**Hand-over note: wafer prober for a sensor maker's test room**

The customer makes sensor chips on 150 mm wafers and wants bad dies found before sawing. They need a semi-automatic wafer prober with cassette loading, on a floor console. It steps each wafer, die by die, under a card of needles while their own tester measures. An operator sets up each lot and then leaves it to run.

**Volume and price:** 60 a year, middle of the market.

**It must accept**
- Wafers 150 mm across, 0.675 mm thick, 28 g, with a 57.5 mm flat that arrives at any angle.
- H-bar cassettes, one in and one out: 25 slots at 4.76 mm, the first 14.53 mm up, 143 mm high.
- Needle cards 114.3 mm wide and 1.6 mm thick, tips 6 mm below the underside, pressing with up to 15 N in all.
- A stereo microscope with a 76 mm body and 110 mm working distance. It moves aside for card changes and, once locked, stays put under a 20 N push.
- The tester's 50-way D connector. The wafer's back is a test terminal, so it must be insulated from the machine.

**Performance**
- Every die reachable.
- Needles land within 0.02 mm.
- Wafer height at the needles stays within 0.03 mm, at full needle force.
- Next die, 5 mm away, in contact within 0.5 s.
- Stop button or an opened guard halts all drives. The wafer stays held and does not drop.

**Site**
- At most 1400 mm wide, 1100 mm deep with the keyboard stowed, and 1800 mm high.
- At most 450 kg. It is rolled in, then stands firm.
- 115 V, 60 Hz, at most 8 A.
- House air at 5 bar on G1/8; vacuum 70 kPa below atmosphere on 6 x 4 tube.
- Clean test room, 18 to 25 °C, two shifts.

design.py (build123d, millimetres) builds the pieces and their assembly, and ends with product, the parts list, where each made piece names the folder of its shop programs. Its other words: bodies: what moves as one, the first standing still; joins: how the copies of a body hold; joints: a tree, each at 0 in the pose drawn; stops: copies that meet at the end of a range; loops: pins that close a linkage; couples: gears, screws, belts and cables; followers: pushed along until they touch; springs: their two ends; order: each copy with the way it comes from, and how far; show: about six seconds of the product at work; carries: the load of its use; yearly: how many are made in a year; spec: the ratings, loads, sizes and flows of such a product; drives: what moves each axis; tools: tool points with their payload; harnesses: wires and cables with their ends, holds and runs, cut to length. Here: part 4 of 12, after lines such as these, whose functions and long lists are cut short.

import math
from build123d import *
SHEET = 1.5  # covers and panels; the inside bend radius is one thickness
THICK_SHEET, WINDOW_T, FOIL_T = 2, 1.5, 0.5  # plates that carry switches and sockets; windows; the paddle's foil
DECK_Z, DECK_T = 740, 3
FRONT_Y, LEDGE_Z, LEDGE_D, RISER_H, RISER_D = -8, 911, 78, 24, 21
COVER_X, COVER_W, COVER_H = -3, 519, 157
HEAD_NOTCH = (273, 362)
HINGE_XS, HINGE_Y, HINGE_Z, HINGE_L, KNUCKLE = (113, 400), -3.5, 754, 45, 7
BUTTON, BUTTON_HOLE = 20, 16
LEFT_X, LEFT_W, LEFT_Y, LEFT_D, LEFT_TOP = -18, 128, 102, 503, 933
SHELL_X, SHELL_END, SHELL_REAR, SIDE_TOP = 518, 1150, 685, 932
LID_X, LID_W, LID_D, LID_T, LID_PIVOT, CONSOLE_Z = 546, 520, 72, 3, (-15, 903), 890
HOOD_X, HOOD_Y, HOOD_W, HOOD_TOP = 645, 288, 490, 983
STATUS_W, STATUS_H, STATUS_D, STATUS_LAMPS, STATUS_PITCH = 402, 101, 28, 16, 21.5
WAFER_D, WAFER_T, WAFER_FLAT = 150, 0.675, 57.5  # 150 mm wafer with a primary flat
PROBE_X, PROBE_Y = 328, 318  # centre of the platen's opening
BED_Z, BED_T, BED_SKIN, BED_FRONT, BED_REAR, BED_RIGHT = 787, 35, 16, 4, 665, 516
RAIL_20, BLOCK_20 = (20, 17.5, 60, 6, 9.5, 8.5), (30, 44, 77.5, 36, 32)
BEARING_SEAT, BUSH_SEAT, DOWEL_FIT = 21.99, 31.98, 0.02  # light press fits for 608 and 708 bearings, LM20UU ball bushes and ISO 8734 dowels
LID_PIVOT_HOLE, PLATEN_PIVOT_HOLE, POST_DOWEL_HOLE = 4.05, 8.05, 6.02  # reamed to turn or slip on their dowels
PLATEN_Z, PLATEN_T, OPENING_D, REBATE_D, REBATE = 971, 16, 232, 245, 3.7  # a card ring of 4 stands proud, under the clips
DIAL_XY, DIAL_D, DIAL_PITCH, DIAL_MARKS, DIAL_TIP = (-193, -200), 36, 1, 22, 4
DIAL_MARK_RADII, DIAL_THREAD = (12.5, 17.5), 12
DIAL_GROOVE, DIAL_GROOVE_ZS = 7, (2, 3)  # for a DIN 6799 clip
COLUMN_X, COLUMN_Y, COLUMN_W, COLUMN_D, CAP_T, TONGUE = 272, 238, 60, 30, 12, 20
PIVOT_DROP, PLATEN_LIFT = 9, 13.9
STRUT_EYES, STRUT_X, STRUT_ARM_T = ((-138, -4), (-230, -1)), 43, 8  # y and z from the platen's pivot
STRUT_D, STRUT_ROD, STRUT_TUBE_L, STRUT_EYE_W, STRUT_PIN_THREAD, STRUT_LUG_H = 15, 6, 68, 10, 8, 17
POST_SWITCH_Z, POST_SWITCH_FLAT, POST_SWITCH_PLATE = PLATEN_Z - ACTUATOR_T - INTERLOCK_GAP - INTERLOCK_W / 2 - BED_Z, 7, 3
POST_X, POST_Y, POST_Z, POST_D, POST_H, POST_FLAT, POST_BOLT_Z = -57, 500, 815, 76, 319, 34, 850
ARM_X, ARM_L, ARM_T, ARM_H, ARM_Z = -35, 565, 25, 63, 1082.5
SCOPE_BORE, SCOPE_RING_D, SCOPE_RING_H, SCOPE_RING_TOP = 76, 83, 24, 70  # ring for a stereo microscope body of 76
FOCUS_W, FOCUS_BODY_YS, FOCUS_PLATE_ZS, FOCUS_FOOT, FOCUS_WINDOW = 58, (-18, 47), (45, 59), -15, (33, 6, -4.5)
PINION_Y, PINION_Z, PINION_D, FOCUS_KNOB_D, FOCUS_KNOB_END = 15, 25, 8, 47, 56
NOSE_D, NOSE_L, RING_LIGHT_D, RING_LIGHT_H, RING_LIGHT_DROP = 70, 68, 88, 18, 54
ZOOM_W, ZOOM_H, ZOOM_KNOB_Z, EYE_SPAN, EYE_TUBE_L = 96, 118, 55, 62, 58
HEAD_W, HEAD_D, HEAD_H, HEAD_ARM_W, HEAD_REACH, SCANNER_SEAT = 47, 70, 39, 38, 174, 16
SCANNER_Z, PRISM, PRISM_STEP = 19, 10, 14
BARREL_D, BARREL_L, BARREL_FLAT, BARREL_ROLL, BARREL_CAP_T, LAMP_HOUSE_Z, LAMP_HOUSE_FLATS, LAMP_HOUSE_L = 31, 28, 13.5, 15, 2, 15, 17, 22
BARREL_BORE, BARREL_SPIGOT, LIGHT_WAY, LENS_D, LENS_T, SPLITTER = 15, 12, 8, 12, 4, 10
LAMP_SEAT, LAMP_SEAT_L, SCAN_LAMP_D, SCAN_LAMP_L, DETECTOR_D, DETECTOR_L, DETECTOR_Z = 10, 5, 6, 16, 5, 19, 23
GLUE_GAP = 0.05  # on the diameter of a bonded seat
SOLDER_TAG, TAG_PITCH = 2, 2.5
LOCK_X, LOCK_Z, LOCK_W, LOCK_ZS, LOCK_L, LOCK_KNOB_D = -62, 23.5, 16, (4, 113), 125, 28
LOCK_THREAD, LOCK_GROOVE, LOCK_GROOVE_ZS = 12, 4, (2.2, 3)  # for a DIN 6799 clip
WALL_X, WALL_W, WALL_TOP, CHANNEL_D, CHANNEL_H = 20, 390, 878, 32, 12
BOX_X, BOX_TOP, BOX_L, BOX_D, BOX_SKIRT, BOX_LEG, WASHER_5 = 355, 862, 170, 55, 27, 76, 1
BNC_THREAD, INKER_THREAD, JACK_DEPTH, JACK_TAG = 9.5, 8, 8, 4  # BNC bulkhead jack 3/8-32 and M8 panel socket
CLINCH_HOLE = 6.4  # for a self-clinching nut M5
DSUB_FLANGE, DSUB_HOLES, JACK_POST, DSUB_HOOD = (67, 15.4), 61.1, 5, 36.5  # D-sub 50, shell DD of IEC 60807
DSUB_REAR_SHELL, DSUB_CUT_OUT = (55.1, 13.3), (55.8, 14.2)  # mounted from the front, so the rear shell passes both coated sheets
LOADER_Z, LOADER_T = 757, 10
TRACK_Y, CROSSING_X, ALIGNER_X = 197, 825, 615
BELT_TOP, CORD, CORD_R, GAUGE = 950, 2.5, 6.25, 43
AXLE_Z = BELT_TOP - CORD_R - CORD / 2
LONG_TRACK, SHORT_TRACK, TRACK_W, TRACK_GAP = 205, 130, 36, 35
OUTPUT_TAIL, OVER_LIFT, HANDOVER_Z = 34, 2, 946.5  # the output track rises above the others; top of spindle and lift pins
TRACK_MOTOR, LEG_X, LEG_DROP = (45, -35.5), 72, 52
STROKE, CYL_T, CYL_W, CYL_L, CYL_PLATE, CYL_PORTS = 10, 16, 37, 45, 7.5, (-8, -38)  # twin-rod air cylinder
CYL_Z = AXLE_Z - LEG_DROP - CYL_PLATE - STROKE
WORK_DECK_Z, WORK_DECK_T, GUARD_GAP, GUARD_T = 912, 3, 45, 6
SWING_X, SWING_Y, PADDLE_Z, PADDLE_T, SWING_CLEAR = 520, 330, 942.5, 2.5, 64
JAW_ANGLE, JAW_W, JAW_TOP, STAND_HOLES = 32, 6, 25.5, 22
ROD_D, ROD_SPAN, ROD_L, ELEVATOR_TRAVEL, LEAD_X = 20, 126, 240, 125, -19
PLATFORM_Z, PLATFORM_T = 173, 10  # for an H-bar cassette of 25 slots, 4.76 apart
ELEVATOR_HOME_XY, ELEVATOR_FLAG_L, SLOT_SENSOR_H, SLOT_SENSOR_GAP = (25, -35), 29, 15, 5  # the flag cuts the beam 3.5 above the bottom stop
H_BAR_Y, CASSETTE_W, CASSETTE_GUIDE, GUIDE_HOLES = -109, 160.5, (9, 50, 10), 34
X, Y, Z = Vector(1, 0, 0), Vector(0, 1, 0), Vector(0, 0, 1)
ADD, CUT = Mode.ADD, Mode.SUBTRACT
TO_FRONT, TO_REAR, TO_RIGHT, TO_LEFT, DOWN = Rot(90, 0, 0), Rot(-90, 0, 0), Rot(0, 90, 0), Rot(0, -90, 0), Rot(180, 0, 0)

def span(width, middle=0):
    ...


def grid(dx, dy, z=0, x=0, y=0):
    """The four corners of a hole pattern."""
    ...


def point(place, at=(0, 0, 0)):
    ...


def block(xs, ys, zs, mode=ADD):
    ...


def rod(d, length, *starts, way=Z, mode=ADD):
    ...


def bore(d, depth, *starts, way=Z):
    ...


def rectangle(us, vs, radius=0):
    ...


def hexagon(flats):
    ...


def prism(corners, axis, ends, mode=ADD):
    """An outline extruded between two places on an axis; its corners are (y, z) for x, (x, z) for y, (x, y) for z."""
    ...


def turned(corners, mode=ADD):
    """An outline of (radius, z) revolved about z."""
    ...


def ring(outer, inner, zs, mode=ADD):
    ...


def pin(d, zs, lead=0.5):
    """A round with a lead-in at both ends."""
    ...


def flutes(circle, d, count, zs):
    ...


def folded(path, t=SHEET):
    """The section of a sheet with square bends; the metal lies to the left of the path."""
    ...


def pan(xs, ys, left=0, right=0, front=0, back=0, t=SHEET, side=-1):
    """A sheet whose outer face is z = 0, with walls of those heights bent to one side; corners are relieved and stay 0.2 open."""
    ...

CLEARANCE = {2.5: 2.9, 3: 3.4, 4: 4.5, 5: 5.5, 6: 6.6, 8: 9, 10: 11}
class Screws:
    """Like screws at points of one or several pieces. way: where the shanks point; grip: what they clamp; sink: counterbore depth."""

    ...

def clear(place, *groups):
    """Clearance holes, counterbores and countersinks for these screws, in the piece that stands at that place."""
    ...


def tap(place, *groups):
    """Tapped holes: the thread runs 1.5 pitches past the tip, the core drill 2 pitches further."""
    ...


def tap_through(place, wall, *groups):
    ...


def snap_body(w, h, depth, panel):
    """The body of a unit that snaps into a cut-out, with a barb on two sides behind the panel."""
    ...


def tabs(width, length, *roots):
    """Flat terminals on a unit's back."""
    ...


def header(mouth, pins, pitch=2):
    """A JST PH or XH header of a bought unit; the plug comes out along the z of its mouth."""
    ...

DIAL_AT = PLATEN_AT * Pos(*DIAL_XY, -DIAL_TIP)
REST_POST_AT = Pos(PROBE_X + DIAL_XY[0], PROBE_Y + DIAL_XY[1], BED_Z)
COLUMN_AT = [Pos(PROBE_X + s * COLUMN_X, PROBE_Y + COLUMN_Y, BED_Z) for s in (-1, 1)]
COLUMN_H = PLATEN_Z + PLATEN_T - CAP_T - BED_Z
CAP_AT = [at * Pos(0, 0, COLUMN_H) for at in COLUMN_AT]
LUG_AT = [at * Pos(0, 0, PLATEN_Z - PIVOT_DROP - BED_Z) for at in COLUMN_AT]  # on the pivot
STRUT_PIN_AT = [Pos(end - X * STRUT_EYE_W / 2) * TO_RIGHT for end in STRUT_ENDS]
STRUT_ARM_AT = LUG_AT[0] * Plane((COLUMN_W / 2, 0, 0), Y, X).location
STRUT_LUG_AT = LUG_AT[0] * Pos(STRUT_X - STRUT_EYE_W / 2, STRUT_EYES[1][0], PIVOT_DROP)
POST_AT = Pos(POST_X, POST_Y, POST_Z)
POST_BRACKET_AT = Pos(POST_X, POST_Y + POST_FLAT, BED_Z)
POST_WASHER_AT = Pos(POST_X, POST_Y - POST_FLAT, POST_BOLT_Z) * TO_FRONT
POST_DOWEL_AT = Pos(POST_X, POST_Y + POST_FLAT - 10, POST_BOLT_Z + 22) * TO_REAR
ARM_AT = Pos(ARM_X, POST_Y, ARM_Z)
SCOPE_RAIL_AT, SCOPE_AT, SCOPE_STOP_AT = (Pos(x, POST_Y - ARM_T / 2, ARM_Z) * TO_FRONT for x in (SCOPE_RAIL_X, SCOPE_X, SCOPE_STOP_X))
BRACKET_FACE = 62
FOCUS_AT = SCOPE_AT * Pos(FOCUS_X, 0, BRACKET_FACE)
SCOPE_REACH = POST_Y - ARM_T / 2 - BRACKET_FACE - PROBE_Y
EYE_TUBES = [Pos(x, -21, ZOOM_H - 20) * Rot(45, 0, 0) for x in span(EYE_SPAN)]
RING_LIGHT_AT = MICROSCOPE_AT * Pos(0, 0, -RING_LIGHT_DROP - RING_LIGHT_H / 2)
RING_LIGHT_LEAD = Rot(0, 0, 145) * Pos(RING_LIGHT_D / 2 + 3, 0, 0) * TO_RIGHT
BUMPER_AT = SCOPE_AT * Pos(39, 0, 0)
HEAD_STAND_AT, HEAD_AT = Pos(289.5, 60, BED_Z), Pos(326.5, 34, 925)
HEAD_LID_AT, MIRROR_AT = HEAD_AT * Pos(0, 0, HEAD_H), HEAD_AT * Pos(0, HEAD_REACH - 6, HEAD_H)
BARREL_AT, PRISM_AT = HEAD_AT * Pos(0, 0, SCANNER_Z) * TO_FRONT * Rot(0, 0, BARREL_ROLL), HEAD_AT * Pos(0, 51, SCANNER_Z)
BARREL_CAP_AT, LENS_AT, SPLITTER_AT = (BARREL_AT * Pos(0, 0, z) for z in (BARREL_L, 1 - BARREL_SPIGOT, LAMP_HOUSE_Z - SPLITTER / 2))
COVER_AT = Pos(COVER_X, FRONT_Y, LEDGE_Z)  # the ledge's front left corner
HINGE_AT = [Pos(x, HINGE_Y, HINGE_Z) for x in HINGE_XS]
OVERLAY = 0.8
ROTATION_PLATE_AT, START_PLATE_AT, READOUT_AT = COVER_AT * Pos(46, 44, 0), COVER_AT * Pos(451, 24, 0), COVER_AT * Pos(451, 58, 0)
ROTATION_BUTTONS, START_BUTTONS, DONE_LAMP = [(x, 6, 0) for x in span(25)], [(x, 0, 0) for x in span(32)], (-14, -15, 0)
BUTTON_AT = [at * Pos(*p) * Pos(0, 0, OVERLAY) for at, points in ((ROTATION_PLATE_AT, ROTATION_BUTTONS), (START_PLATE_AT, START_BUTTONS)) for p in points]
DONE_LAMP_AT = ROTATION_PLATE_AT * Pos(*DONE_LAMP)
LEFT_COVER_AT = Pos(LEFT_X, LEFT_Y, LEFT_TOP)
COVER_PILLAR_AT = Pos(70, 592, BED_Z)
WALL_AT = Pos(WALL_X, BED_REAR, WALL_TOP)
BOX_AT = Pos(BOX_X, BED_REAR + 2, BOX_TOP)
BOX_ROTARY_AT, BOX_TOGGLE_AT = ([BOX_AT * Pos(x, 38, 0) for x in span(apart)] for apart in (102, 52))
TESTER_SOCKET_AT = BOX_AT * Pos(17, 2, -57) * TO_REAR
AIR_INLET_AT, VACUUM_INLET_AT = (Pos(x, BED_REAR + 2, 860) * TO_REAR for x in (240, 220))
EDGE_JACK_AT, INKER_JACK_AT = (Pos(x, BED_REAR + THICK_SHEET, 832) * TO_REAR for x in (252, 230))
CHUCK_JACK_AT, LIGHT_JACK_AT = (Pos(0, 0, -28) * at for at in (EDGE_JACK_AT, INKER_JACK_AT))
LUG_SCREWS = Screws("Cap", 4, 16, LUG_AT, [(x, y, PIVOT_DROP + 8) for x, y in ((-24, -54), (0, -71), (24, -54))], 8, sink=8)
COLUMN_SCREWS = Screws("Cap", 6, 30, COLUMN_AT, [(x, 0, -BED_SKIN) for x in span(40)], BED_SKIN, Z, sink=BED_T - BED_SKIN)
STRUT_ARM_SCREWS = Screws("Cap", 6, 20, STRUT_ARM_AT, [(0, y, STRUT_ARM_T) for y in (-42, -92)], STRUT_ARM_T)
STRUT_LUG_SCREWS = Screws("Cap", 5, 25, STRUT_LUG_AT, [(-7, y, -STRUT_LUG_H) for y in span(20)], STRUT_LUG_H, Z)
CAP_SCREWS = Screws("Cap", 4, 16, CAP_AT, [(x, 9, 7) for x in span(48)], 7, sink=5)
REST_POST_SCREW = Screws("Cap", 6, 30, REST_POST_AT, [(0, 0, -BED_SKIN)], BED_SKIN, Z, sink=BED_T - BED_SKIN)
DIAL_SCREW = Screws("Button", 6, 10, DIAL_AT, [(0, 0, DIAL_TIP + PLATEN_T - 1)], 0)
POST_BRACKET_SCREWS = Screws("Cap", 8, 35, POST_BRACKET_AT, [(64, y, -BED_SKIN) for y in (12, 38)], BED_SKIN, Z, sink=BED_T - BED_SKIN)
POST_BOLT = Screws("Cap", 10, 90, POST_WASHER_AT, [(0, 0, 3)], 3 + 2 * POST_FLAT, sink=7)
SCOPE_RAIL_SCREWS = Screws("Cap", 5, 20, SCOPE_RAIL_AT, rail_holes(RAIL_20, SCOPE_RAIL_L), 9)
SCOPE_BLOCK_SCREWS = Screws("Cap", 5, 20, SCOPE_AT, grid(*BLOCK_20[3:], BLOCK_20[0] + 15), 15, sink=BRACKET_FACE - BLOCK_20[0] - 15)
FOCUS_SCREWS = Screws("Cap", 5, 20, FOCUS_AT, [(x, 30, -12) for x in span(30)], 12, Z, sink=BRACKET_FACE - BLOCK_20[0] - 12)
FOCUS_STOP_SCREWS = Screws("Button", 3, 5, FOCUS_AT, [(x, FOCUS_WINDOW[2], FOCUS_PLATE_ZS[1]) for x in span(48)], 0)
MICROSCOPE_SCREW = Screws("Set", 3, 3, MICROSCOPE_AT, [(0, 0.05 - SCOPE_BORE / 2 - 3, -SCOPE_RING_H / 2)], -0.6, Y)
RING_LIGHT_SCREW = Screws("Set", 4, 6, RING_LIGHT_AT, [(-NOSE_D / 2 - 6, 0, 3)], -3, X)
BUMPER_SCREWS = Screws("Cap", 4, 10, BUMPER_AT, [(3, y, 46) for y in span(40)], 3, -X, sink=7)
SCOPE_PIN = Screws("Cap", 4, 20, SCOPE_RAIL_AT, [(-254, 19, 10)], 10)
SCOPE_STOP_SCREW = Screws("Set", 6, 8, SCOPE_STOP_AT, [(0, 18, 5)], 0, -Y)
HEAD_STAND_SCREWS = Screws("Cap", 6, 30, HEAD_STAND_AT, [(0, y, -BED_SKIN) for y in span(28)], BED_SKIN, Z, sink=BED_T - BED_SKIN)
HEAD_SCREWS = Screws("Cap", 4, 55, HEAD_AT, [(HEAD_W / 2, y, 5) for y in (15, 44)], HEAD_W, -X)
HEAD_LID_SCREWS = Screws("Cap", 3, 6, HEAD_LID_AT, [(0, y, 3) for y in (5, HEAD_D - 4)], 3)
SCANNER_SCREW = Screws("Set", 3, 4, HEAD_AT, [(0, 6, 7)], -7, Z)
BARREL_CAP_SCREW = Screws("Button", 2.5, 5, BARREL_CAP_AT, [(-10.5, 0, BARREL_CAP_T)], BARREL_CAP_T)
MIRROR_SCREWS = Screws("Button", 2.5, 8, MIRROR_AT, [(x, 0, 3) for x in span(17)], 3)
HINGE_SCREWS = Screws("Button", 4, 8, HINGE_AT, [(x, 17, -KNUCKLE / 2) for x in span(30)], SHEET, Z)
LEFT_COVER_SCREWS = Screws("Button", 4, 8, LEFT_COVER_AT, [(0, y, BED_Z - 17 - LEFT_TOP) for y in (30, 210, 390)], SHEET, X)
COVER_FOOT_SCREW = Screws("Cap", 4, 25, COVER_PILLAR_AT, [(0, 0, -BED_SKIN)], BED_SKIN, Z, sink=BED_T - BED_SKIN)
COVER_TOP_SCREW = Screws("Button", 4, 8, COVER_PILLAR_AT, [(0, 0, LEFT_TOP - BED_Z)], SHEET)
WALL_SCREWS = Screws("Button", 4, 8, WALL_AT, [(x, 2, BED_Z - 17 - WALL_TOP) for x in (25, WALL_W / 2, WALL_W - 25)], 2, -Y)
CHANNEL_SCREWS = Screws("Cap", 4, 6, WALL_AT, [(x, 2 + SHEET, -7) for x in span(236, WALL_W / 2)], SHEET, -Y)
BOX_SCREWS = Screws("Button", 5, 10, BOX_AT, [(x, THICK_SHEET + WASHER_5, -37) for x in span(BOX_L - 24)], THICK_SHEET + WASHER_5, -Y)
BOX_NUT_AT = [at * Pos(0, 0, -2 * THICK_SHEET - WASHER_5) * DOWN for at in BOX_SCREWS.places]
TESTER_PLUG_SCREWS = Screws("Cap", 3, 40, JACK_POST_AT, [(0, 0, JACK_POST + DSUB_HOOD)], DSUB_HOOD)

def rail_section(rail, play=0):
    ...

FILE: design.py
def make_height_dial():
    r, top, (inner, outer) = DIAL_D / 2, DIAL_TIP + PLATEN_T + 1, DIAL_MARK_RADII
    with BuildPart() as dial:
        turned([(0, 0), (4.5, 0), (5, 0.5), (5, DIAL_TIP - 0.5), (DIAL_THREAD / 2, DIAL_TIP + 0.5), (DIAL_THREAD / 2, top - 7), (r, top - 7), (r, top - 1), (r - 1, top), (7, top), (7, top - 2), (0, top - 2)])
        ring(DIAL_THREAD, DIAL_GROOVE, DIAL_GROOVE_ZS, CUT)
        with Locations((0, 0, top)), PolarLocations((inner + outer) / 2, DIAL_MARKS):  # 0.025 a mark at the needles
            Box(outer - inner, 0.4, 0.4, rotation=(45, 0, 0), mode=CUT)
        tap(DIAL_AT, DIAL_SCREW)
    return dial.part


def make_e_clip(groove, outside, t):
    with BuildPart() as clip:
        ring(outside, groove, (0, t))
        block((0, outside), span(0.84 * groove), (0, t), CUT)
    return clip.part


def make_rest_post():
    with BuildPart() as post:
        pin(20, (0, PLATEN_Z - DIAL_TIP - BED_Z))
        block(span(20), (POST_SWITCH_FLAT, 10), (POST_SWITCH_Z - 60, PLATEN_Z - BED_Z), CUT)  # seat of the platen's interlock
        tap(REST_POST_AT, REST_POST_SCREW, INTERLOCK_PLATE_SCREWS)
    return post.part


def make_platen_column():
    pivot = PLATEN_Z - PIVOT_DROP - BED_Z
    with BuildPart() as column:
        block(span(COLUMN_W), span(COLUMN_D), (0, COLUMN_H))
        block(span(TONGUE), span(COLUMN_D), (pivot - 14, COLUMN_H), CUT)
        bore(8 - DOWEL_FIT, COLUMN_W, (-COLUMN_W / 2, 0, pivot), way=X)
        tap(COLUMN_AT, COLUMN_SCREWS, CAP_SCREWS, STRUT_ARM_SCREWS)
    return column.part


def make_column_cap():  # its front edge stops the raised platen
    with BuildPart() as cap:
        block(span(COLUMN_W), span(COLUMN_D), (0, CAP_T))
        clear(CAP_AT, CAP_SCREWS)
    return cap.part

def make_platen_lug():
    with BuildPart() as lug:
        prism([(-40, -PIVOT_DROP), (9, -PIVOT_DROP, 8), (9, PIVOT_DROP, 8), (-40, PIVOT_DROP)], "x", span(TONGUE - 0.1))
        prism(rectangle(span(COLUMN_W), (-80, -30), 3), "z", span(2 * PIVOT_DROP))
        bore(PLATEN_PIVOT_HOLE, TONGUE, (-TONGUE / 2, 0, 0), way=X)
        tap(LUG_AT, LUG_SCREWS)
    return lug.part


def make_strut_arm():
    u, v = STRUT_EYES[0]
    with BuildPart() as arm:
        prism([(14, -104, 4), (14, -11, 4), (u + 30, -11, 8), (u + 12, v + 9, 4), (u - 9, v + 9, 6), (u - 9, -27, 6), (-14, -27, 2), (-14, -104, 4)], "z", (0, STRUT_ARM_T))
        bore(5, STRUT_ARM_T, (u, v, 0))
        clear(STRUT_ARM_AT, STRUT_ARM_SCREWS)
    return arm.part


def make_strut_lug():
    with BuildPart() as lug:
        block((-14, 0), span(32), (-STRUT_LUG_H, 0))
        bore(5, 14, point(STRUT_LUG_AT.inverse() * STRUT_PIN_AT[1]), way=-X)
        clear(STRUT_LUG_AT, STRUT_LUG_SCREWS)
    return lug.part


def strut_eye(d, zs):
    rod(13, STRUT_EYE_W - 0.2, (0.1 - STRUT_EYE_W / 2, 0, 0), way=X)
    rod(STRUT_ROD, zs[1])
    pin(d, zs)
    bore(STRUT_ROD + 0.1, STRUT_EYE_W, (-STRUT_EYE_W / 2, 0, 0), way=X)


def make_strut_tube():
    with BuildPart() as tube:
        strut_eye(STRUT_D, (14, STRUT_TUBE_L))
        bore(STRUT_ROD + 0.05, STRUT_TUBE_L, (0, 0, 20))
    return tube.part


def make_strut_rod():
    with BuildPart() as piston:
        rod(STRUT_ROD, 50, (0, 0, 10))
        strut_eye(9, (5, 16))
    return piston.part


def make_strut_pin():
    with BuildPart() as screw:
        pin(5, (-STRUT_PIN_THREAD, 1))
        rod(STRUT_ROD, STRUT_EYE_W)
        pin(10, (STRUT_EYE_W, STRUT_EYE_W + 4.5))
        prism(hexagon(3), "z", (STRUT_EYE_W + 2, STRUT_EYE_W + 4.5), CUT)
    return screw.part


def make_post_bracket():
    with BuildPart() as bracket:
        prism([(-25, 32, 4), (44, 32, 4), (44, 0), (80, 0), (80, 98, 4), (-25, 98, 4)], "y", (0, 50))
        tap(POST_BRACKET_AT, POST_BRACKET_SCREWS, POST_BOLT)
        bore(6 - DOWEL_FIT, 11, point(POST_BRACKET_AT.inverse() * POST_DOWEL_AT, (0, 0, 10)), way=Y)
    return bracket.part


def make_scope_post():
    r = POST_D / 2
    with BuildPart() as post:
        turned([(0, 0), (r, 0, 2), (r, POST_H, 6), (0, POST_H)])
        for s in (-1, 1):
            block(span(POST_D), (s * POST_FLAT, s * r), (0, 71), CUT)
        prism(rectangle(span(ARM_T + 0.2), span(ARM_H + 0.2, ARM_Z - POST_Z), 4), "x", (ARM_X - POST_X, r), CUT)
        bore(POST_DOWEL_HOLE, 11, point(POST_AT.inverse() * POST_DOWEL_AT, (0, 0, 10)), way=-Y)
        bore(3, 3, (0, 0, POST_H - 3))  # centre hole
        clear(POST_AT, POST_BOLT)
    return post.part


def make_post_washer():
    with BuildPart() as washer:
        pin(50, (0, 10), 1)
        clear(POST_WASHER_AT, POST_BOLT)
    return washer.part


def make_scope_arm():
    with BuildPart() as arm:
        prism(rectangle(span(ARM_T), span(ARM_H), 4), "x", (0, ARM_L))
        tap(ARM_AT, SCOPE_RAIL_SCREWS, SCOPE_PIN)
    return arm.part


def make_rail_cap():
    with BuildPart() as cap:
        rod(RAIL_20[4], 2.5)
    return cap.part


def make_scope_stop():
    with BuildPart() as stop:
        prism(rectangle(span(36), (0.5, 25), 2), "x", span(22))
        prism(rail_section(RAIL_20, 0.15), "x", span(22), CUT)
        prism(rectangle(span(RAIL_20[0] + 0.3), span(3.4, RAIL_20[1]), 1.6), "x", span(22), CUT)  # the cutter's corners clear the rail
        tap_through(SCOPE_STOP_AT, 8, SCOPE_STOP_SCREW)
    return stop.part


def make_scope_bracket():
    ear = LOCK_X + LOCK_W / 2
    low, high = span(LOCK_W - 4, LOCK_Z)
    with BuildPart() as bracket:
        prism([(-39, -32, 2), (39, -32), (39, 39), (-39, 39, 2), (-39, high, 6.5), (ear, high), (ear, low), (-39, low, 6.5)], "z", (BLOCK_20[0], BRACKET_FACE))
        clear(SCOPE_AT, SCOPE_BLOCK_SCREWS, FOCUS_SCREWS)
        tap(SCOPE_AT, BUMPER_SCREWS)
    return bracket.part


def make_lock_bar():
    low, high = LOCK_ZS
    with BuildPart() as bar:
        prism(rectangle(span(LOCK_W), span(LOCK_W), 2), "z", LOCK_ZS)
        bore(6, LOCK_THREAD, (0, 0, low))
        bore(10, high - low - LOCK_THREAD, (0, 0, high), way=-Z)
    return bar.part


def make_lock_screw():  # its tip bears on the arm
    with BuildPart() as screw:
        turned([(0, 0), (2.1, 0), (2.4, 0.3), (2.4, LOCK_ZS[0] - 0.6), (3, LOCK_ZS[0]), (3, LOCK_L - 0.6), (2.4, LOCK_L), (0, LOCK_L)])
        ring(6, LOCK_GROOVE, LOCK_GROOVE_ZS, CUT)
    return screw.part


def make_scope_bumper():
    with BuildPart() as bumper:
        prism(rectangle((-32, 36), (20, 60), 5), "x", (0, 10))
        clear(BUMPER_AT, BUMPER_SCREWS)
    return bumper.part


def make_lock_knob():  # knurled
    r, seat = LOCK_KNOB_D / 2, LOCK_L - 10
    with BuildPart() as knob:
        turned([(3, seat), (r, seat), (r, LOCK_L - 3), (r - 1, LOCK_L - 2), (5, LOCK_L - 2), (5, LOCK_L, 1), (3, LOCK_L)])
    return knob.part


def focus_dovetail(play=0):
    face = FOCUS_PLATE_ZS[0]
    return [(-17 - play, face - 8 - play), (17 + play, face - 8 - play), (13 + play, face), (-13 - play, face)]


def make_focus_body():
    with BuildPart() as body:
        prism(rectangle(span(FOCUS_W), FOCUS_BODY_YS, 5), "z", (0, FOCUS_PLATE_ZS[0] - 0.1))
        prism(focus_dovetail(0.05), "y", FOCUS_BODY_YS, CUT)
        bore(PINION_D + 0.05, FOCUS_W, (-FOCUS_W / 2, PINION_Y, PINION_Z), way=X)
        block(span(11), FOCUS_BODY_YS, (28, 38), CUT)
        tap_through(FOCUS_AT, 10, FOCUS_SCREWS)
    return body.part


def make_focus_rack():  # its lug lies in the slide's window, and is the stop
    back, face = FOCUS_PLATE_ZS
    w, h, y = FOCUS_WINDOW
    ys = (FOCUS_FOOT + 3, SCOPE_RING_TOP - 2)
    with BuildPart() as rack:
        prism(focus_dovetail(), "y", ys)
        block(span(10), ys, (PINION_Z + PINION_D / 2 + 0.05, 38))
        block(span(w), span(h, y), (back, face - 1))
        block(span(10), (y, y + h), (face - 4, face), CUT)
    return rack.part


def make_focus_slide():
    back, face = FOCUS_PLATE_ZS
    w, h, y = FOCUS_WINDOW
    under, half, r = SCOPE_RING_TOP - SCOPE_RING_H, FOCUS_W / 2, SCOPE_RING_D / 2
    with BuildPart() as slide:
        prism([(-half, back), (half, back), (half, face, 2), (-half, face, 2)], "y", (FOCUS_FOOT, SCOPE_RING_TOP))
        block(span(36), (FOCUS_FOOT, FOCUS_FOOT + 3), FOCUS_PLATE_ZS, CUT)
        prism([(2 - half, face), (half - 2, face), (r - 1.5, SCOPE_REACH - 10), (1.5 - r, SCOPE_REACH - 10)], "y", (under, SCOPE_RING_TOP))  # the neck fairs into the ring
        prism([(under - 22, face), (under - 4, face + 3, 6), (under, face + 12), (under, face)], "x", span(FOCUS_W - 8))  # gusset
        rod(SCOPE_RING_D, SCOPE_RING_H, (0, under, SCOPE_REACH), way=Y)
        bore(SCOPE_BORE, SCOPE_RING_H + 4, (0, SCOPE_RING_TOP, SCOPE_REACH), way=-Y)
        block(span(w), span(h, y), FOCUS_PLATE_ZS, CUT)
        block(span(10), (y, y + h), (face - 4, face))
        tap(FOCUS_AT, FOCUS_STOP_SCREWS)
        tap_through(FOCUS_AT, 5, MICROSCOPE_SCREW)
    return slide.part


def make_focus_knobs():
    r, start, end = FOCUS_KNOB_D / 2, FOCUS_W / 2 + 0.1, FOCUS_KNOB_END
    with BuildPart() as knobs:
        turned([(0, 0), (PINION_D / 2, 0), (PINION_D / 2, start), (19, start), (19, start + 3), (r, start + 3, 1), (r - 1, end, 1), (r - 3, end), (r - 4, end - 3), (0, end - 3)])
        flutes(FOCUS_KNOB_D + 3, 7, 10, (start + 7, end - 3))
        mirror(about=Plane.XY)
    return knobs.part


def make_microscope():
    half, seat, nose, foot = ZOOM_W / 2, SCOPE_BORE / 2 - 0.05, NOSE_D / 2, SCOPE_RING_D / 2
    side = [(22, -41, 6), (half, -15, 10), (half, 30, 10), (32, 44, 10)]
    with BuildPart() as microscope:
        prism(side + [(-x, y, r) for x, y, r in side[::-1]], "z", (0, ZOOM_H))
        turned([(0, 0), (foot, 0), (foot, 6), (60, 34), (60, ZOOM_H - 18), (42, ZOOM_H), (0, ZOOM_H)], Mode.INTERSECT)
        prism([(-42, ZOOM_H - 41), (0, ZOOM_H + 1), (-42, ZOOM_H + 1)], "x", span(ZOOM_W), CUT)
        turned([(0, 0), (seat, 0), (seat, -SCOPE_RING_H), (nose, -SCOPE_RING_H), (nose, -NOSE_L), (24, -NOSE_L), (24, 5 - NOSE_L), (0, 5 - NOSE_L)])
        with Locations(*EYE_TUBES):
            rod(46, 40, (0, 0, -14))  # prism housing
            rod(35, EYE_TUBE_L)
    return microscope.part


def make_eyepiece():
    with BuildPart() as eyepiece:
        turned([(0, 0), (20, 0), (20, 12), (18, 13), (18, 28), (16, 30), (13, 30), (11, 26), (0, 26)])
    return eyepiece.part


def make_zoom_knob():
    with BuildPart() as knob:
        turned([(0, 0), (18, 0), (17, 16), (15, 18), (0, 18)])
    return knob.part


def make_ring_light():
    low, high = span(RING_LIGHT_H)
    inner, outer = NOSE_D / 2 + 0.1, RING_LIGHT_D / 2
    with BuildPart() as light:
        turned([(inner, low + 3), (outer - 2, low), (outer, low), (outer, high - 1), (outer - 1, high), (inner, high)])
        with Locations(RING_LIGHT_LEAD):
            rod(6, 5, way=-Z)
        tap_through(RING_LIGHT_AT, 10, RING_LIGHT_SCREW)
    return light.part


def make_head_stand():
    top = 952 - BED_Z
    with BuildPart() as stand:
        prism([(-13.5, 0), (13.5, 0), (13.5, top), (0, top), (-13.5, top - 14)], "y", span(48))
        tap(HEAD_STAND_AT, HEAD_STAND_SCREWS, HEAD_SCREWS)
    return stand.part


def make_optical_head():
    arm = (HEAD_H - 8, HEAD_H)
    with BuildPart() as head:
        prism([(0, 0), (56, 0), (56, arm[0]), (HEAD_D, arm[0]), (HEAD_D, HEAD_H), (0, HEAD_H)], "x", span(HEAD_W))
        prism(rectangle(span(HEAD_ARM_W), (HEAD_D - 5, HEAD_REACH), 1), "z", arm)  # the wafer passes under the arm
        prism(rectangle(span(30), (18, 51), 5), "z", (10, HEAD_H), CUT)
        for ys, top in (((44, 62), HEAD_H), ((57.5, HEAD_REACH - 2), arm[0] + 4)):  # way for the light
            prism(rectangle(span(8), ys, 3.5), "z", (arm[0], top), CUT)
        prism(rectangle(span(10), (HEAD_REACH - 11, HEAD_REACH - 1.5), 2), "z", arm, CUT)
        bore(SCANNER_SEAT, 18, (0, 0, SCANNER_Z), way=Y)
        bore(3, 8, *[(x, HEAD_REACH - 22, arm[0]) for x in span(23)])
        clear(HEAD_AT, HEAD_SCREWS)
        tap_through(HEAD_AT, 8, HEAD_LID_SCREWS, MIRROR_SCREWS)
        tap_through(HEAD_AT, 12, SCANNER_SCREW)
    return head.part


def make_mirror_block():
    with BuildPart() as mirror_block:
        prism(rectangle(span(HEAD_ARM_W), span(12), 1), "z", (0, 3))
        prism([(-2, 0), (-2, -2), (3.5, -7.5), (3.5, 0)], "x", span(7))  # its slope carries the mirror
        clear(MIRROR_AT, MIRROR_SCREWS)
    return mirror_block.part


def make_fold_mirror():  # it turns the light down onto the wafer
    with BuildPart() as glass:
        block(span(7), span(5), (0, 1))
    return glass.part


def make_rhomboid_prism():  # it steps the light up from the scanner's axis into the arm
    with BuildPart() as glass:
        prism([(-PRISM, -PRISM / 2), (0, PRISM / 2), (0, PRISM_STEP + PRISM / 2), (-PRISM, PRISM_STEP - PRISM / 2)], "x", span(PRISM))
    return glass.part


def make_head_lid():
    with BuildPart() as lid:
        prism(rectangle(span(HEAD_W), (0, HEAD_D), 1), "z", (0, 3))
        bore(37, 0.5, (0, HEAD_D / 2, 3), way=-Z)  # round recess
        clear(HEAD_LID_AT, HEAD_LID_SCREWS)
    return lid.part


def barrel_blank():
    with BuildPart() as blank:
        pin(BARREL_D, (0, BARREL_L), 0.3)
        pin(SCANNER_SEAT - 0.04, (-BARREL_SPIGOT, 1))
        bore(LIGHT_WAY, BARREL_SPIGOT + BARREL_L, (0, 0, -BARREL_SPIGOT))
        bore(LENS_D, LENS_T + 1, (0, 0, -BARREL_SPIGOT))
        bore(BARREL_BORE, BARREL_L, (0, 0, LAMP_HOUSE_Z - SPLITTER / 2))
    return blank.part


def make_scanner_barrel():
    blank = barrel_blank()
    with BuildPart() as barrel:
        add(blank)
        block((-BARREL_D, -BARREL_FLAT), span(BARREL_D), (0, BARREL_L), CUT)
        bore(LAMP_SEAT, BARREL_FLAT, (0, 0, LAMP_HOUSE_Z), way=-X)
        bore(DETECTOR_D, BARREL_D, (0, 0, DETECTOR_Z), way=-Y)
        tap(BARREL_AT, BARREL_CAP_SCREW)
    return barrel.part


def make_scanner_cap():
    r, spigot = BARREL_D / 2, BARREL_BORE / 2 - 0.05
    with BuildPart() as cap:
        turned([(0, -1.5), (spigot - 0.3, -1.5), (spigot, -1.2), (spigot, 0), (r, 0), (r, BARREL_CAP_T), (0, BARREL_CAP_T)])
        clear(BARREL_CAP_AT, BARREL_CAP_SCREW)
    return cap.part


def lamp_house_blank():
    with BuildPart() as blank:
        rod(LAMP_HOUSE_FLATS + 3, LAMP_HOUSE_L)
        pin(LAMP_SEAT - GLUE_GAP, (-LAMP_SEAT_L, 1), 0.3)
        bore(SCAN_LAMP_D, LAMP_SEAT_L + LAMP_HOUSE_L, (0, 0, -LAMP_SEAT_L))
    return blank.part


def make_lamp_house():
    blank = lamp_house_blank()
    with BuildPart() as house:
        add(blank)
        prism(hexagon(LAMP_HOUSE_FLATS), "z", (-LAMP_SEAT_L, LAMP_HOUSE_L), Mode.INTERSECT)
    return house.part


def make_scanner_lens():
    with BuildPart() as lens:
        pin(LENS_D - GLUE_GAP, (0, LENS_T), 0.3)
    return lens.part


def make_beam_splitter():
    with BuildPart() as cube:
        block(span(SPLITTER), span(SPLITTER), (0, SPLITTER))
    return cube.part


def make_cartridge(d, length):  # the scanner's lamp or detector, with two solder tags
    with BuildPart() as cartridge:
        rod(d - GLUE_GAP, length, way=-Z)
        rod(0.8, SOLDER_TAG, *[(x, 0, 0) for x in span(TAG_PITCH)])
    return cartridge.part


def ledge_section(drop, foot=0):
    return folded([(LEDGE_D + RISER_D, RISER_H), (LEDGE_D, RISER_H), (LEDGE_D, 0), (0, 0), (0, -drop)] + [(foot, -drop)] * bool(foot))


def make_front_cover():
    with BuildPart() as cover:
        prism(ledge_section(COVER_H), "x", (0, COVER_W))
        block(HEAD_NOTCH, (20, LEDGE_D + RISER_D), (-SHEET, RISER_H), CUT)
        for x in HINGE_XS:
            block(span(HINGE_L + 1, x - COVER_X), (0, SHEET), (-COVER_H, 5 - COVER_H), CUT)
        with Locations(*[COVER_AT.inverse() * at for at in BUTTON_AT]):
            Box(BUTTON_HOLE, BUTTON_HOLE, 10, mode=CUT)
        with Locations(COVER_AT.inverse() * READOUT_AT):
            Box(106, 24, 10, mode=CUT)
        bore(6, 5, point(COVER_AT.inverse() * DONE_LAMP_AT), way=-Z)
    return cover.part


def make_cheek():
    bottom, top = BED_Z - LEDGE_Z, RISER_H - SHEET
    with BuildPart() as cheek:
        prism([(SHEET, bottom), (LEDGE_D + RISER_D, bottom), (LEDGE_D + RISER_D, top), (LEDGE_D + SHEET, top, SHEET), (LEDGE_D + SHEET, -SHEET, 2 * SHEET), (SHEET, -SHEET, SHEET)], "x", (0, SHEET))
    return cheek.part


def make_hinge_foot():
    r, third = KNUCKLE / 2, HINGE_L / 3
    with BuildPart() as leaf:
        block(span(HINGE_L), (0, 25), (-r, SHEET - r))
        rod(KNUCKLE, HINGE_L, (-HINGE_L / 2, 0, 0), way=X)
        block(span(third + 0.2), span(KNUCKLE + 1), span(KNUCKLE + 1), CUT)
        rod(3, HINGE_L, (-HINGE_L / 2, 0, 0), way=X)
        clear(HINGE_AT, HINGE_SCREWS)
    return leaf.part


def make_hinge_leaf():
    face, third = FRONT_Y + SHEET - HINGE_Y, HINGE_L / 3
    with BuildPart() as leaf:
        block(span(HINGE_L), (face, face + SHEET), (4, 25))
        block(span(third), (face, face + SHEET), (0, 4))
        rod(KNUCKLE, third, (-third / 2, 0, 0), way=X)
        bore(3.05, third, (-third / 2, 0, 0), way=X)
    return leaf.part


def make_name_plate():
    with BuildPart() as plate:
        prism(rectangle(span(186), span(33), 1), "z", (0, OVERLAY))
    return plate.part


def make_rotation_plate():
    with BuildPart() as plate:
        prism(rectangle(span(58), span(49), 1), "z", (0, OVERLAY))
        with Locations(*ROTATION_BUTTONS):
            Box(BUTTON_HOLE + 1, BUTTON_HOLE + 1, 5, mode=CUT)
        bore(8.5, OVERLAY, DONE_LAMP)
    return plate.part


def make_start_plate():
    with BuildPart() as plate:
        prism(rectangle(span(93), span(26), 1), "z", (0, OVERLAY))
        with Locations(*START_BUTTONS):
            Box(BUTTON_HOLE + 1, BUTTON_HOLE + 1, 5, mode=CUT)
    return plate.part


def make_button_body():
    with BuildPart() as body:
        prism(rectangle(span(BUTTON), span(BUTTON - 1), 1), "z", (0, 1.5))
        snap_body(BUTTON_HOLE, BUTTON_HOLE, 22, SHEET + OVERLAY)
        tabs(2.8, 5, *[(x, 0, -22) for x in span(6)])
    return body.part


def make_button_cap():
    with BuildPart() as cap:
        prism(rectangle(span(15), span(15), 1.5), "z", (1.5, 5))
    return cap.part


def make_panel_lamp():
    with BuildPart() as lamp:
        turned([(0, -12), (2.9, -12), (2.9, -5), (3.35, -SHEET), (2.95, -SHEET), (2.95, 0), (4, 0), (4, 1), (2.5, 1), (2.5, 4, 2), (0, 4)])
    return lamp.part


def make_readout():
    with BuildPart() as readout:
        prism(rectangle(span(113), span(30), 2), "z", (0, 3))
        snap_body(106, 24, 20, SHEET)
        header(READOUT_HEADER, 4)
        block(span(105), span(22), (1.5, 3), CUT)
    return readout.part


def make_left_cover():
    bracket = POST_Y + POST_FLAT - LEFT_Y
    with BuildPart() as cover:
        pan((0, LEFT_W), (0, LEFT_D), left=LEFT_TOP - HINGE_Z, front=LEFT_TOP - BED_Z - 2)
        block((0, SHEET), (bracket - 1, bracket + 51), (HINGE_Z - LEFT_TOP, BED_Z + 99 - LEFT_TOP), CUT)  # for the post's bracket
        prism(rectangle((42, LEFT_W + 10), span(COLUMN_D + 4, PROBE_Y + COLUMN_Y - LEFT_Y), 2), "z", (-SHEET, 0), CUT)  # for the platen's column
        clear(LEFT_COVER_AT, LEFT_COVER_SCREWS, COVER_TOP_SCREW)
    return cover.part


def make_cover_pillar():
    with BuildPart() as pillar:
        pin(12, (0, LEFT_TOP - SHEET - BED_Z))
        tap(COVER_PILLAR_AT, COVER_FOOT_SCREW, COVER_TOP_SCREW)
    return pillar.part


def socket_cut_out(place, threaded):
    """Plain holes would leave too thin a web, so they open into the cut-out."""
    at = point(place.inverse() * TESTER_SOCKET_AT)
    prism(rectangle(span(DSUB_CUT_OUT[0], at.X), span(DSUB_CUT_OUT[1], at.Z), 2), "y", (at.Y - 4, at.Y), CUT)
    if threaded:
        bore(3, 4, *[at + X * x for x in span(DSUB_HOLES)], way=-Y)
    else:
        prism(rectangle(span(DSUB_HOLES + CLEARANCE[3], at.X), span(CLEARANCE[3], at.Z), 1.5), "y", (at.Y - 4, at.Y), CUT)


def make_rear_wall():
    foot, end, step = LOADER_Z - WALL_TOP, BOX_X + BOX_L / 2 - WALL_X, BOX_TOP - 4 - WALL_TOP
    with BuildPart() as wall:
        prism([(0, foot, 2), (end, foot, 2), (end, step, 2), (WALL_W, step, 2), (WALL_W, -SHEET, 2), (0, -SHEET, 2)], "y", (0, THICK_SHEET))
        socket_cut_out(WALL_AT, threaded=True)
        clear(WALL_AT, WALL_SCREWS, TRUNK_ANCHOR.screws)
        tap_through(WALL_AT, THICK_SHEET, CHANNEL_SCREWS)
        bore(CLINCH_HOLE, THICK_SHEET, *[point(WALL_AT.inverse() * at) for at in BOX_NUT_AT], way=Y)
        for d, at in ((12.2, AIR_INLET_AT), (8.2, VACUUM_INLET_AT), (BNC_THREAD + 0.2, EDGE_JACK_AT), (BNC_THREAD + 0.2, CHUCK_JACK_AT), (INKER_THREAD + 0.2, INKER_JACK_AT), (INKER_THREAD + 0.2, LIGHT_JACK_AT)):
            bore(d, THICK_SHEET, point(WALL_AT.inverse() * at), way=-Y)
    return wall.part


def make_clinch_nut():
    with BuildPart() as nut:
        ring(8.7, 5, (0, 2))
        ring(CLINCH_HOLE, 5, (-0.9, 0))
    return nut.part


def make_cable_channel():
    rear = 2 + SHEET
    with BuildPart() as channel:
        prism(folded([(rear, -CHANNEL_H), (rear, SHEET), (rear - CHANNEL_D, SHEET), (rear - CHANNEL_D, -CHANNEL_H)]), "x", (0, WALL_W))
        for d, at in ((22, AIR_INLET_AT), (14, VACUUM_INLET_AT)):
            bore(d, SHEET, point(WALL_AT.inverse() * at), way=Y)
        clear(WALL_AT, CHANNEL_SCREWS)
    return channel.part


def make_option_box():
    with BuildPart() as box:
        prism(folded([(BOX_D, -BOX_SKIRT), (BOX_D, 0), (0, 0), (0, -BOX_LEG)], THICK_SHEET), "x", span(BOX_L))
        bore(6.2, THICK_SHEET, *[point(BOX_AT.inverse() * at) for at in BOX_ROTARY_AT + BOX_TOGGLE_AT], way=-Z)
        socket_cut_out(BOX_AT, threaded=False)
        clear(BOX_AT, BOX_SCREWS)
    return box.part


def make_toggle_switch():
    with BuildPart() as switch:
        block(span(8), span(13), (-14, -2))
        tabs(2, 4, *[(0, y, -14) for y in span(4.7)])
        rod(6, 7, (0, 0, -2))
    return switch.part


def make_toggle_lever():
    with BuildPart() as lever:
        turned([(0, 5), (1.4, 5), (1.4, 8), (2.1, 8), (2.4, 17, 2), (0, 17)])
    return lever.part


def make_rotary_switch():
    with BuildPart() as switch:
        rod(16, 14, (0, 0, -16))
        tabs(1, 4, *[(2.5 * k - 3.75, 0, -16) for k in range(4)])
        rod(6, 6, (0, 0, -2))
        pin(3.2, (0, 12), 0.3)
        block((1.1, 2), span(4), (5, 12), CUT)
    return switch.part


def make_switch_knob():
    with BuildPart() as knob:
        turned([(5.5, 0.5), (10.3, 0.5), (10.3, 2.5), (9, 4), (8.7, 14, 0.8), (0, 14), (0, 12), (1.6, 12), (1.6, 5), (5.5, 5)])
        block((1.1, 2), span(4), (5, 12))
        flutes(24.4, 8, 8, (4, 14))
    return knob.part


def make_knob_inlay():
    with BuildPart() as inlay:
        rod(11, 0.4, (0, 0, 14))
    return inlay.part


def make_tester_socket():
    with BuildPart() as socket:
        prism(rectangle(*map(span, DSUB_FLANGE), 2), "z", (0, 2))
        prism(rectangle(span(53), span(12), 3), "z", (0, 6))
        prism(rectangle(*map(span, DSUB_REAR_SHELL), 2.5), "z", (-10, 0))
        bore(3.1, 2, *[(x, 0, 0) for x in span(DSUB_HOLES)])
    return socket.part


def make_jack_post():
    with BuildPart() as post:
        prism(hexagon(4.75), "z", (0, JACK_POST))
        rod(3, 8, way=-Z)
        bore(3, JACK_POST - 0.5, (0, 0, 0.5))
    return post.part


def make_tester_plug():
    half, face = DSUB_FLANGE[0] / 2 + 1, 2 + JACK_POST
    back = face + DSUB_HOOD
    with BuildPart() as plug:
        for ys in ((-12, -3), (-2, 12)):  # the hood's two halves
            prism([(-half, face), (half, face), (half, back, 1), (-half, back, 1)], "y", ys)
        block(span(2 * half - 2), (-3, -2), (face, back - 1))
        prism(rectangle(span(54.6), span(13.6), 3), "z", (2, face))
        rod(13, 40, (0, 0, 38))
        prism(rectangle(span(52.94), span(11.94), 3), "z", (2, 6), CUT)
        clear(TESTER_SOCKET_AT, TESTER_PLUG_SCREWS)
    return plug.part


def make_bnc_jack():  # for the coaxial leads of the chuck and of the probe card's edge sensor
    with BuildPart() as jack:
        rod(BNC_THREAD, JACK_DEPTH + 14, (0, 0, -JACK_DEPTH))
        rod(12.7, 2)
        rod(2, 11, (-5.5, 0, 10), way=X)  # bayonet studs
        ring(8.3, 4.7, (6, 14), CUT)
        tabs(1.5, JACK_TAG, *[(x, 0, -JACK_DEPTH) for x in span(4)])
    return jack.part


def make_inker_jack():  # for the solenoid pen that marks rejects
    with BuildPart() as jack:
        rod(INKER_THREAD, JACK_DEPTH, way=-Z)
        prism(hexagon(11), "z", (0, 3))
        rod(10, 10)
        ring(8, 5.6, (4, 10), CUT)
        tabs(1.5, JACK_TAG, *[(x, 0, -JACK_DEPTH) for x in span(4)])
    return jack.part


def make_air_inlet():
    with BuildPart() as fitting:
        turned([(0, -7), (6, -7), (6, 0), (9, 0), (9, 13), (6, 13), (6, 24), (0, 24)])
        prism(hexagon(14), "z", (13, 20))
        bore(9.7, 10, (0, 0, 14))  # G1/8 port
        bore(4, 21, (0, 0, -7))
        bore(5, 6, (0, 0, -7))
    return fitting.part


def make_vacuum_inlet():
    with BuildPart() as fitting:
        turned([(0, -16), (4, -16), (4, 0), (2, 0), (2, 10), (2.4, 10), (1.8, 16), (0, 16)])  # barb for tube 6 x 4
        prism(hexagon(10), "z", (0, 5))
        bore(2.5, 32, (0, 0, -16))
        bore(5, 6, (0, 0, -16))
    return fitting.part


# ================================================================ Loader: places

LOADER_AT = Pos(SHELL_X + 2, FRONT_Y + 2 * SHEET, LOADER_Z)  # the plate's upper front left corner
LOADER_FOOT_AT = [Pos(x, y, DECK_Z) for x, y in ((560, 84), (1060, 84), (690, 370), (1060, 560))]

# A track's origin is on its tail axle, with x toward its nose. Input, aligner (drawn raised), output (drawn lowered).
TRACK_AT = [Pos(CROSSING_X + TRACK_GAP, TRACK_Y, AXLE_Z), Pos(CROSSING_X - TRACK_GAP, TRACK_Y, AXLE_Z) * Rot(0, 0, 180), Pos(CROSSING_X, TRACK_Y - OUTPUT_TAIL, AXLE_Z + OVER_LIFT - STROKE) * Rot(0, 0, 90)]

TRACK_LENGTHS = (SHORT_TRACK, LONG_TRACK, LONG_TRACK)
AXLE_AT = [at * Pos(x, 0, 0) for at, length in zip(TRACK_AT, TRACK_LENGTHS) for x in (0, length)]
AXLE_BUSH_AT = [at * turn * Pos(0, 0, TRACK_W / 2) for at in AXLE_AT for turn in (TO_FRONT, TO_REAR)]
TRACK_DRIVE_AT = [at * Pos(TRACK_MOTOR[0], 0, TRACK_MOTOR[1]) for at in TRACK_AT]
TRACK_MOTOR_AT = [at * TO_FRONT * Pos(0, 0, TRACK_W / 2 - 3) for at in TRACK_DRIVE_AT]
TRACK_PULLEY_AT = [at * turn * Pos(0, 0, GAUGE / 2) for at in AXLE_AT + TRACK_DRIVE_AT for turn in (TO_FRONT, TO_REAR)]
TRACK_BELT_AT = [at * Pos(0, y, 0) * TO_FRONT for at in TRACK_AT for y in span(GAUGE)]
TRACK_POST_AT = TRACK_AT[0] * Pos(LEG_X, 0, LOADER_Z - AXLE_Z)

SWING_AT = Pos(SWING_X, SWING_Y, 920)  # the swing motor's face
SWING_LEG_X = 34
PADDLE_AT = Pos(SWING_X, SWING_Y, PADDLE_Z)
PADDLE_HUB_AT = PADDLE_AT * Pos(0, 0, -FOIL_T)
ALIGNER_AT = Pos(ALIGNER_X, TRACK_Y, WORK_DECK_Z)  # the work deck's origin, under the spindle
SPINDLE_AT = Pos(ALIGNER_X, TRACK_Y, HANDOVER_Z)
# Cylinders, at the face that the rods leave: aligner lift, output lift, transfer lift, front finger, rear finger.
CYLINDER_AT = [at * Pos(LEG_X, 0, CYL_Z + up - point(at).Z) for at, up in zip(TRACK_AT[1:], (0, OVER_LIFT))] + [Pos(SWING_X + SWING_LEG_X, SWING_Y, CYL_Z)]
CYLINDER_AT += [ALIGNER_AT * Plane((0, s * WAFER_D / 2, WORK_DECK_T + CYL_T / 2), -Z, Y * s).location for s in (-1, 1)]
RAM_AT = [at * Pos(0, 0, out) for at, out in zip(CYLINDER_AT, (STROKE, 0, 0, STROKE, STROKE))]
LIFT_STAND_AT = [at * Pos(CYL_T, 0, LOADER_Z - CYL_Z) for at in CYLINDER_AT[:3]]
PACKER_AT = LIFT_STAND_AT[1] * Pos(0, 0, -OVER_LIFT)
FINGER_AT = [at * Pos(0, 0, CYL_PLATE) for at in RAM_AT[3:]]
WAFER_SENSOR_AT = [ALIGNER_AT * Pos(x, y, WORK_DECK_T) for x, y in ((51, 51), (CROSSING_X - ALIGNER_X, -60))]
DECK_PILLAR_AT = [Pos(x, y, LOADER_Z) for x, y in ((550, 108), (550, 285), (722, 322), (910, 108), (910, 275))]
GUARD_PILLAR_AT = [ALIGNER_AT * Pos(x, y, WORK_DECK_T) for x, y in ((-14, 108), (50, 108), (50, -88))]
ALIGNER_PLATE_AT = ALIGNER_AT * Pos(0, 0, WORK_DECK_T + GUARD_GAP)
GUARD_AT = ALIGNER_PLATE_AT * Pos(0, 0, SHEET)

# An elevator's origin is on the plate between its rods, with the cassette toward -y. Input, output.
ELEVATOR_AT = [Pos(1112, TRACK_Y, LOADER_Z) * Rot(0, 0, -90), Pos(CROSSING_X, 490, LOADER_Z)]
GUIDE_ROD_AT = [at * Pos(x, 0, 0) for at in ELEVATOR_AT for x in span(ROD_SPAN)]
YOKE_AT = [at * Pos(0, 0, PLATFORM_Z) for at in ELEVATOR_AT]
BALL_BUSH_AT = [at * Pos(0, 0, PLATFORM_Z - 22) for at in GUIDE_ROD_AT]
CASSETTE_GUIDE_AT = [at * Pos(0, H_BAR_Y, PLATFORM_T) * Rot(0, 0, turn) * Pos(CASSETTE_W / 2, 0, 0) for at in YOKE_AT for turn in (0, 180)]
BRIDGE_AT = [at * Pos(0, 0, ROD_L) for at in ELEVATOR_AT]
ELEVATOR_MOTOR_AT = [at * Pos(LEAD_X, 0, 34) for at in ELEVATOR_AT]
LEAD_NUT_AT = [at * Pos(LEAD_X, 0, 0) for at in YOKE_AT]
ELEVATOR_FLAG_AT = [at * Pos(*ELEVATOR_HOME_XY, -10) * Pos(-SHEET / 2, 0, 0) for at in YOKE_AT]

SHELL_AT = Pos(SHELL_X, FRONT_Y, LEDGE_Z)
SHELL_W = SHELL_END - SHEET - SHELL_X
CHEEK_AT = [at * Pos(x, 0, 0) for at, width in ((COVER_AT, COVER_W), (SHELL_AT, SHELL_W)) for x in (0, width - SHEET)]
LOADER_LAMP_AT = [Pos(1110, y, LEDGE_Z) for y in (14, 36, 58)]
LOADER_SIDE_AT = Pos(SHELL_END, FRONT_Y, LOADER_Z - LOADER_T - SHEET)
LOADER_BACK_AT = Pos(SHELL_END - SHEET, SHELL_REAR, LOADER_Z)
LID_AT = Pos(LID_X + LID_W / 2, *LID_PIVOT)
LID_BLOCK_AT = [LID_AT * Pos(x, 0, 0) for x in span(LID_W + 20)]
LID_LUG_AT = [LID_AT * Pos(x, 0, 0) for x in span(LID_W - 10.4)]
LID_PIN_AT = [LID_AT * Pos(x - 15, 0, 0) * TO_RIGHT for x in span(LID_W + 10)]
CONSOLE_AT = Pos(LID_X + LID_W / 2, 31, CONSOLE_Z - 1)
CONSOLE_PILLAR_AT = [Pos(x, y, LOADER_Z) for x, y, _ in grid(LID_W - 40, 44, x=LID_X + LID_W / 2, y=37)]
LID_REST_AT = [CONSOLE_AT * Pos(x, 24, 0) for x in span(LID_W - 80)]
TOGGLE_AT = BOX_TOGGLE_AT + [CONSOLE_AT * Pos(x, -12, 0) for x in (-200, -160, -60, -30, 90, 150)]
ROTARY_AT = BOX_ROTARY_AT + [CONSOLE_AT * Pos(x, -8, 0) for x in (-110, 195)]
COUNTER_AT = [CONSOLE_AT * Pos(30, y, 0) for y in (-19, 14)]  # die pitch in X and Y
HOOD_AT = Pos(HOOD_X, HOOD_Y, HOOD_TOP)
HOOD_PILLAR_AT = [Pos(x, y, LOADER_Z) for x, y in ((1123.5, 358), (1123.5, 620), (671, 430), (671, 660))]
SIDE_SCREW_Z = 907
STATUS_AT = Pos(928, 640, HOOD_TOP + STATUS_H / 2) * TO_FRONT
STATUS_KNOB_AT = STATUS_AT * Pos(0, STATUS_H / 2, -17) * TO_REAR

UNDER = -LOADER_T
LOADER_SCREWS = Screws("Cap", 6, 20, LOADER_FOOT_AT, [(0, 0, -DECK_T)], DECK_T + LOADER_Z - LOADER_T - DECK_Z, Z)
STAND_SCREWS = Screws("Cap", 5, 20, [LIFT_STAND_AT[0], PACKER_AT, LIFT_STAND_AT[2], TRACK_POST_AT], [(0, y, UNDER) for y in span(STAND_HOLES)], LOADER_T, Z)
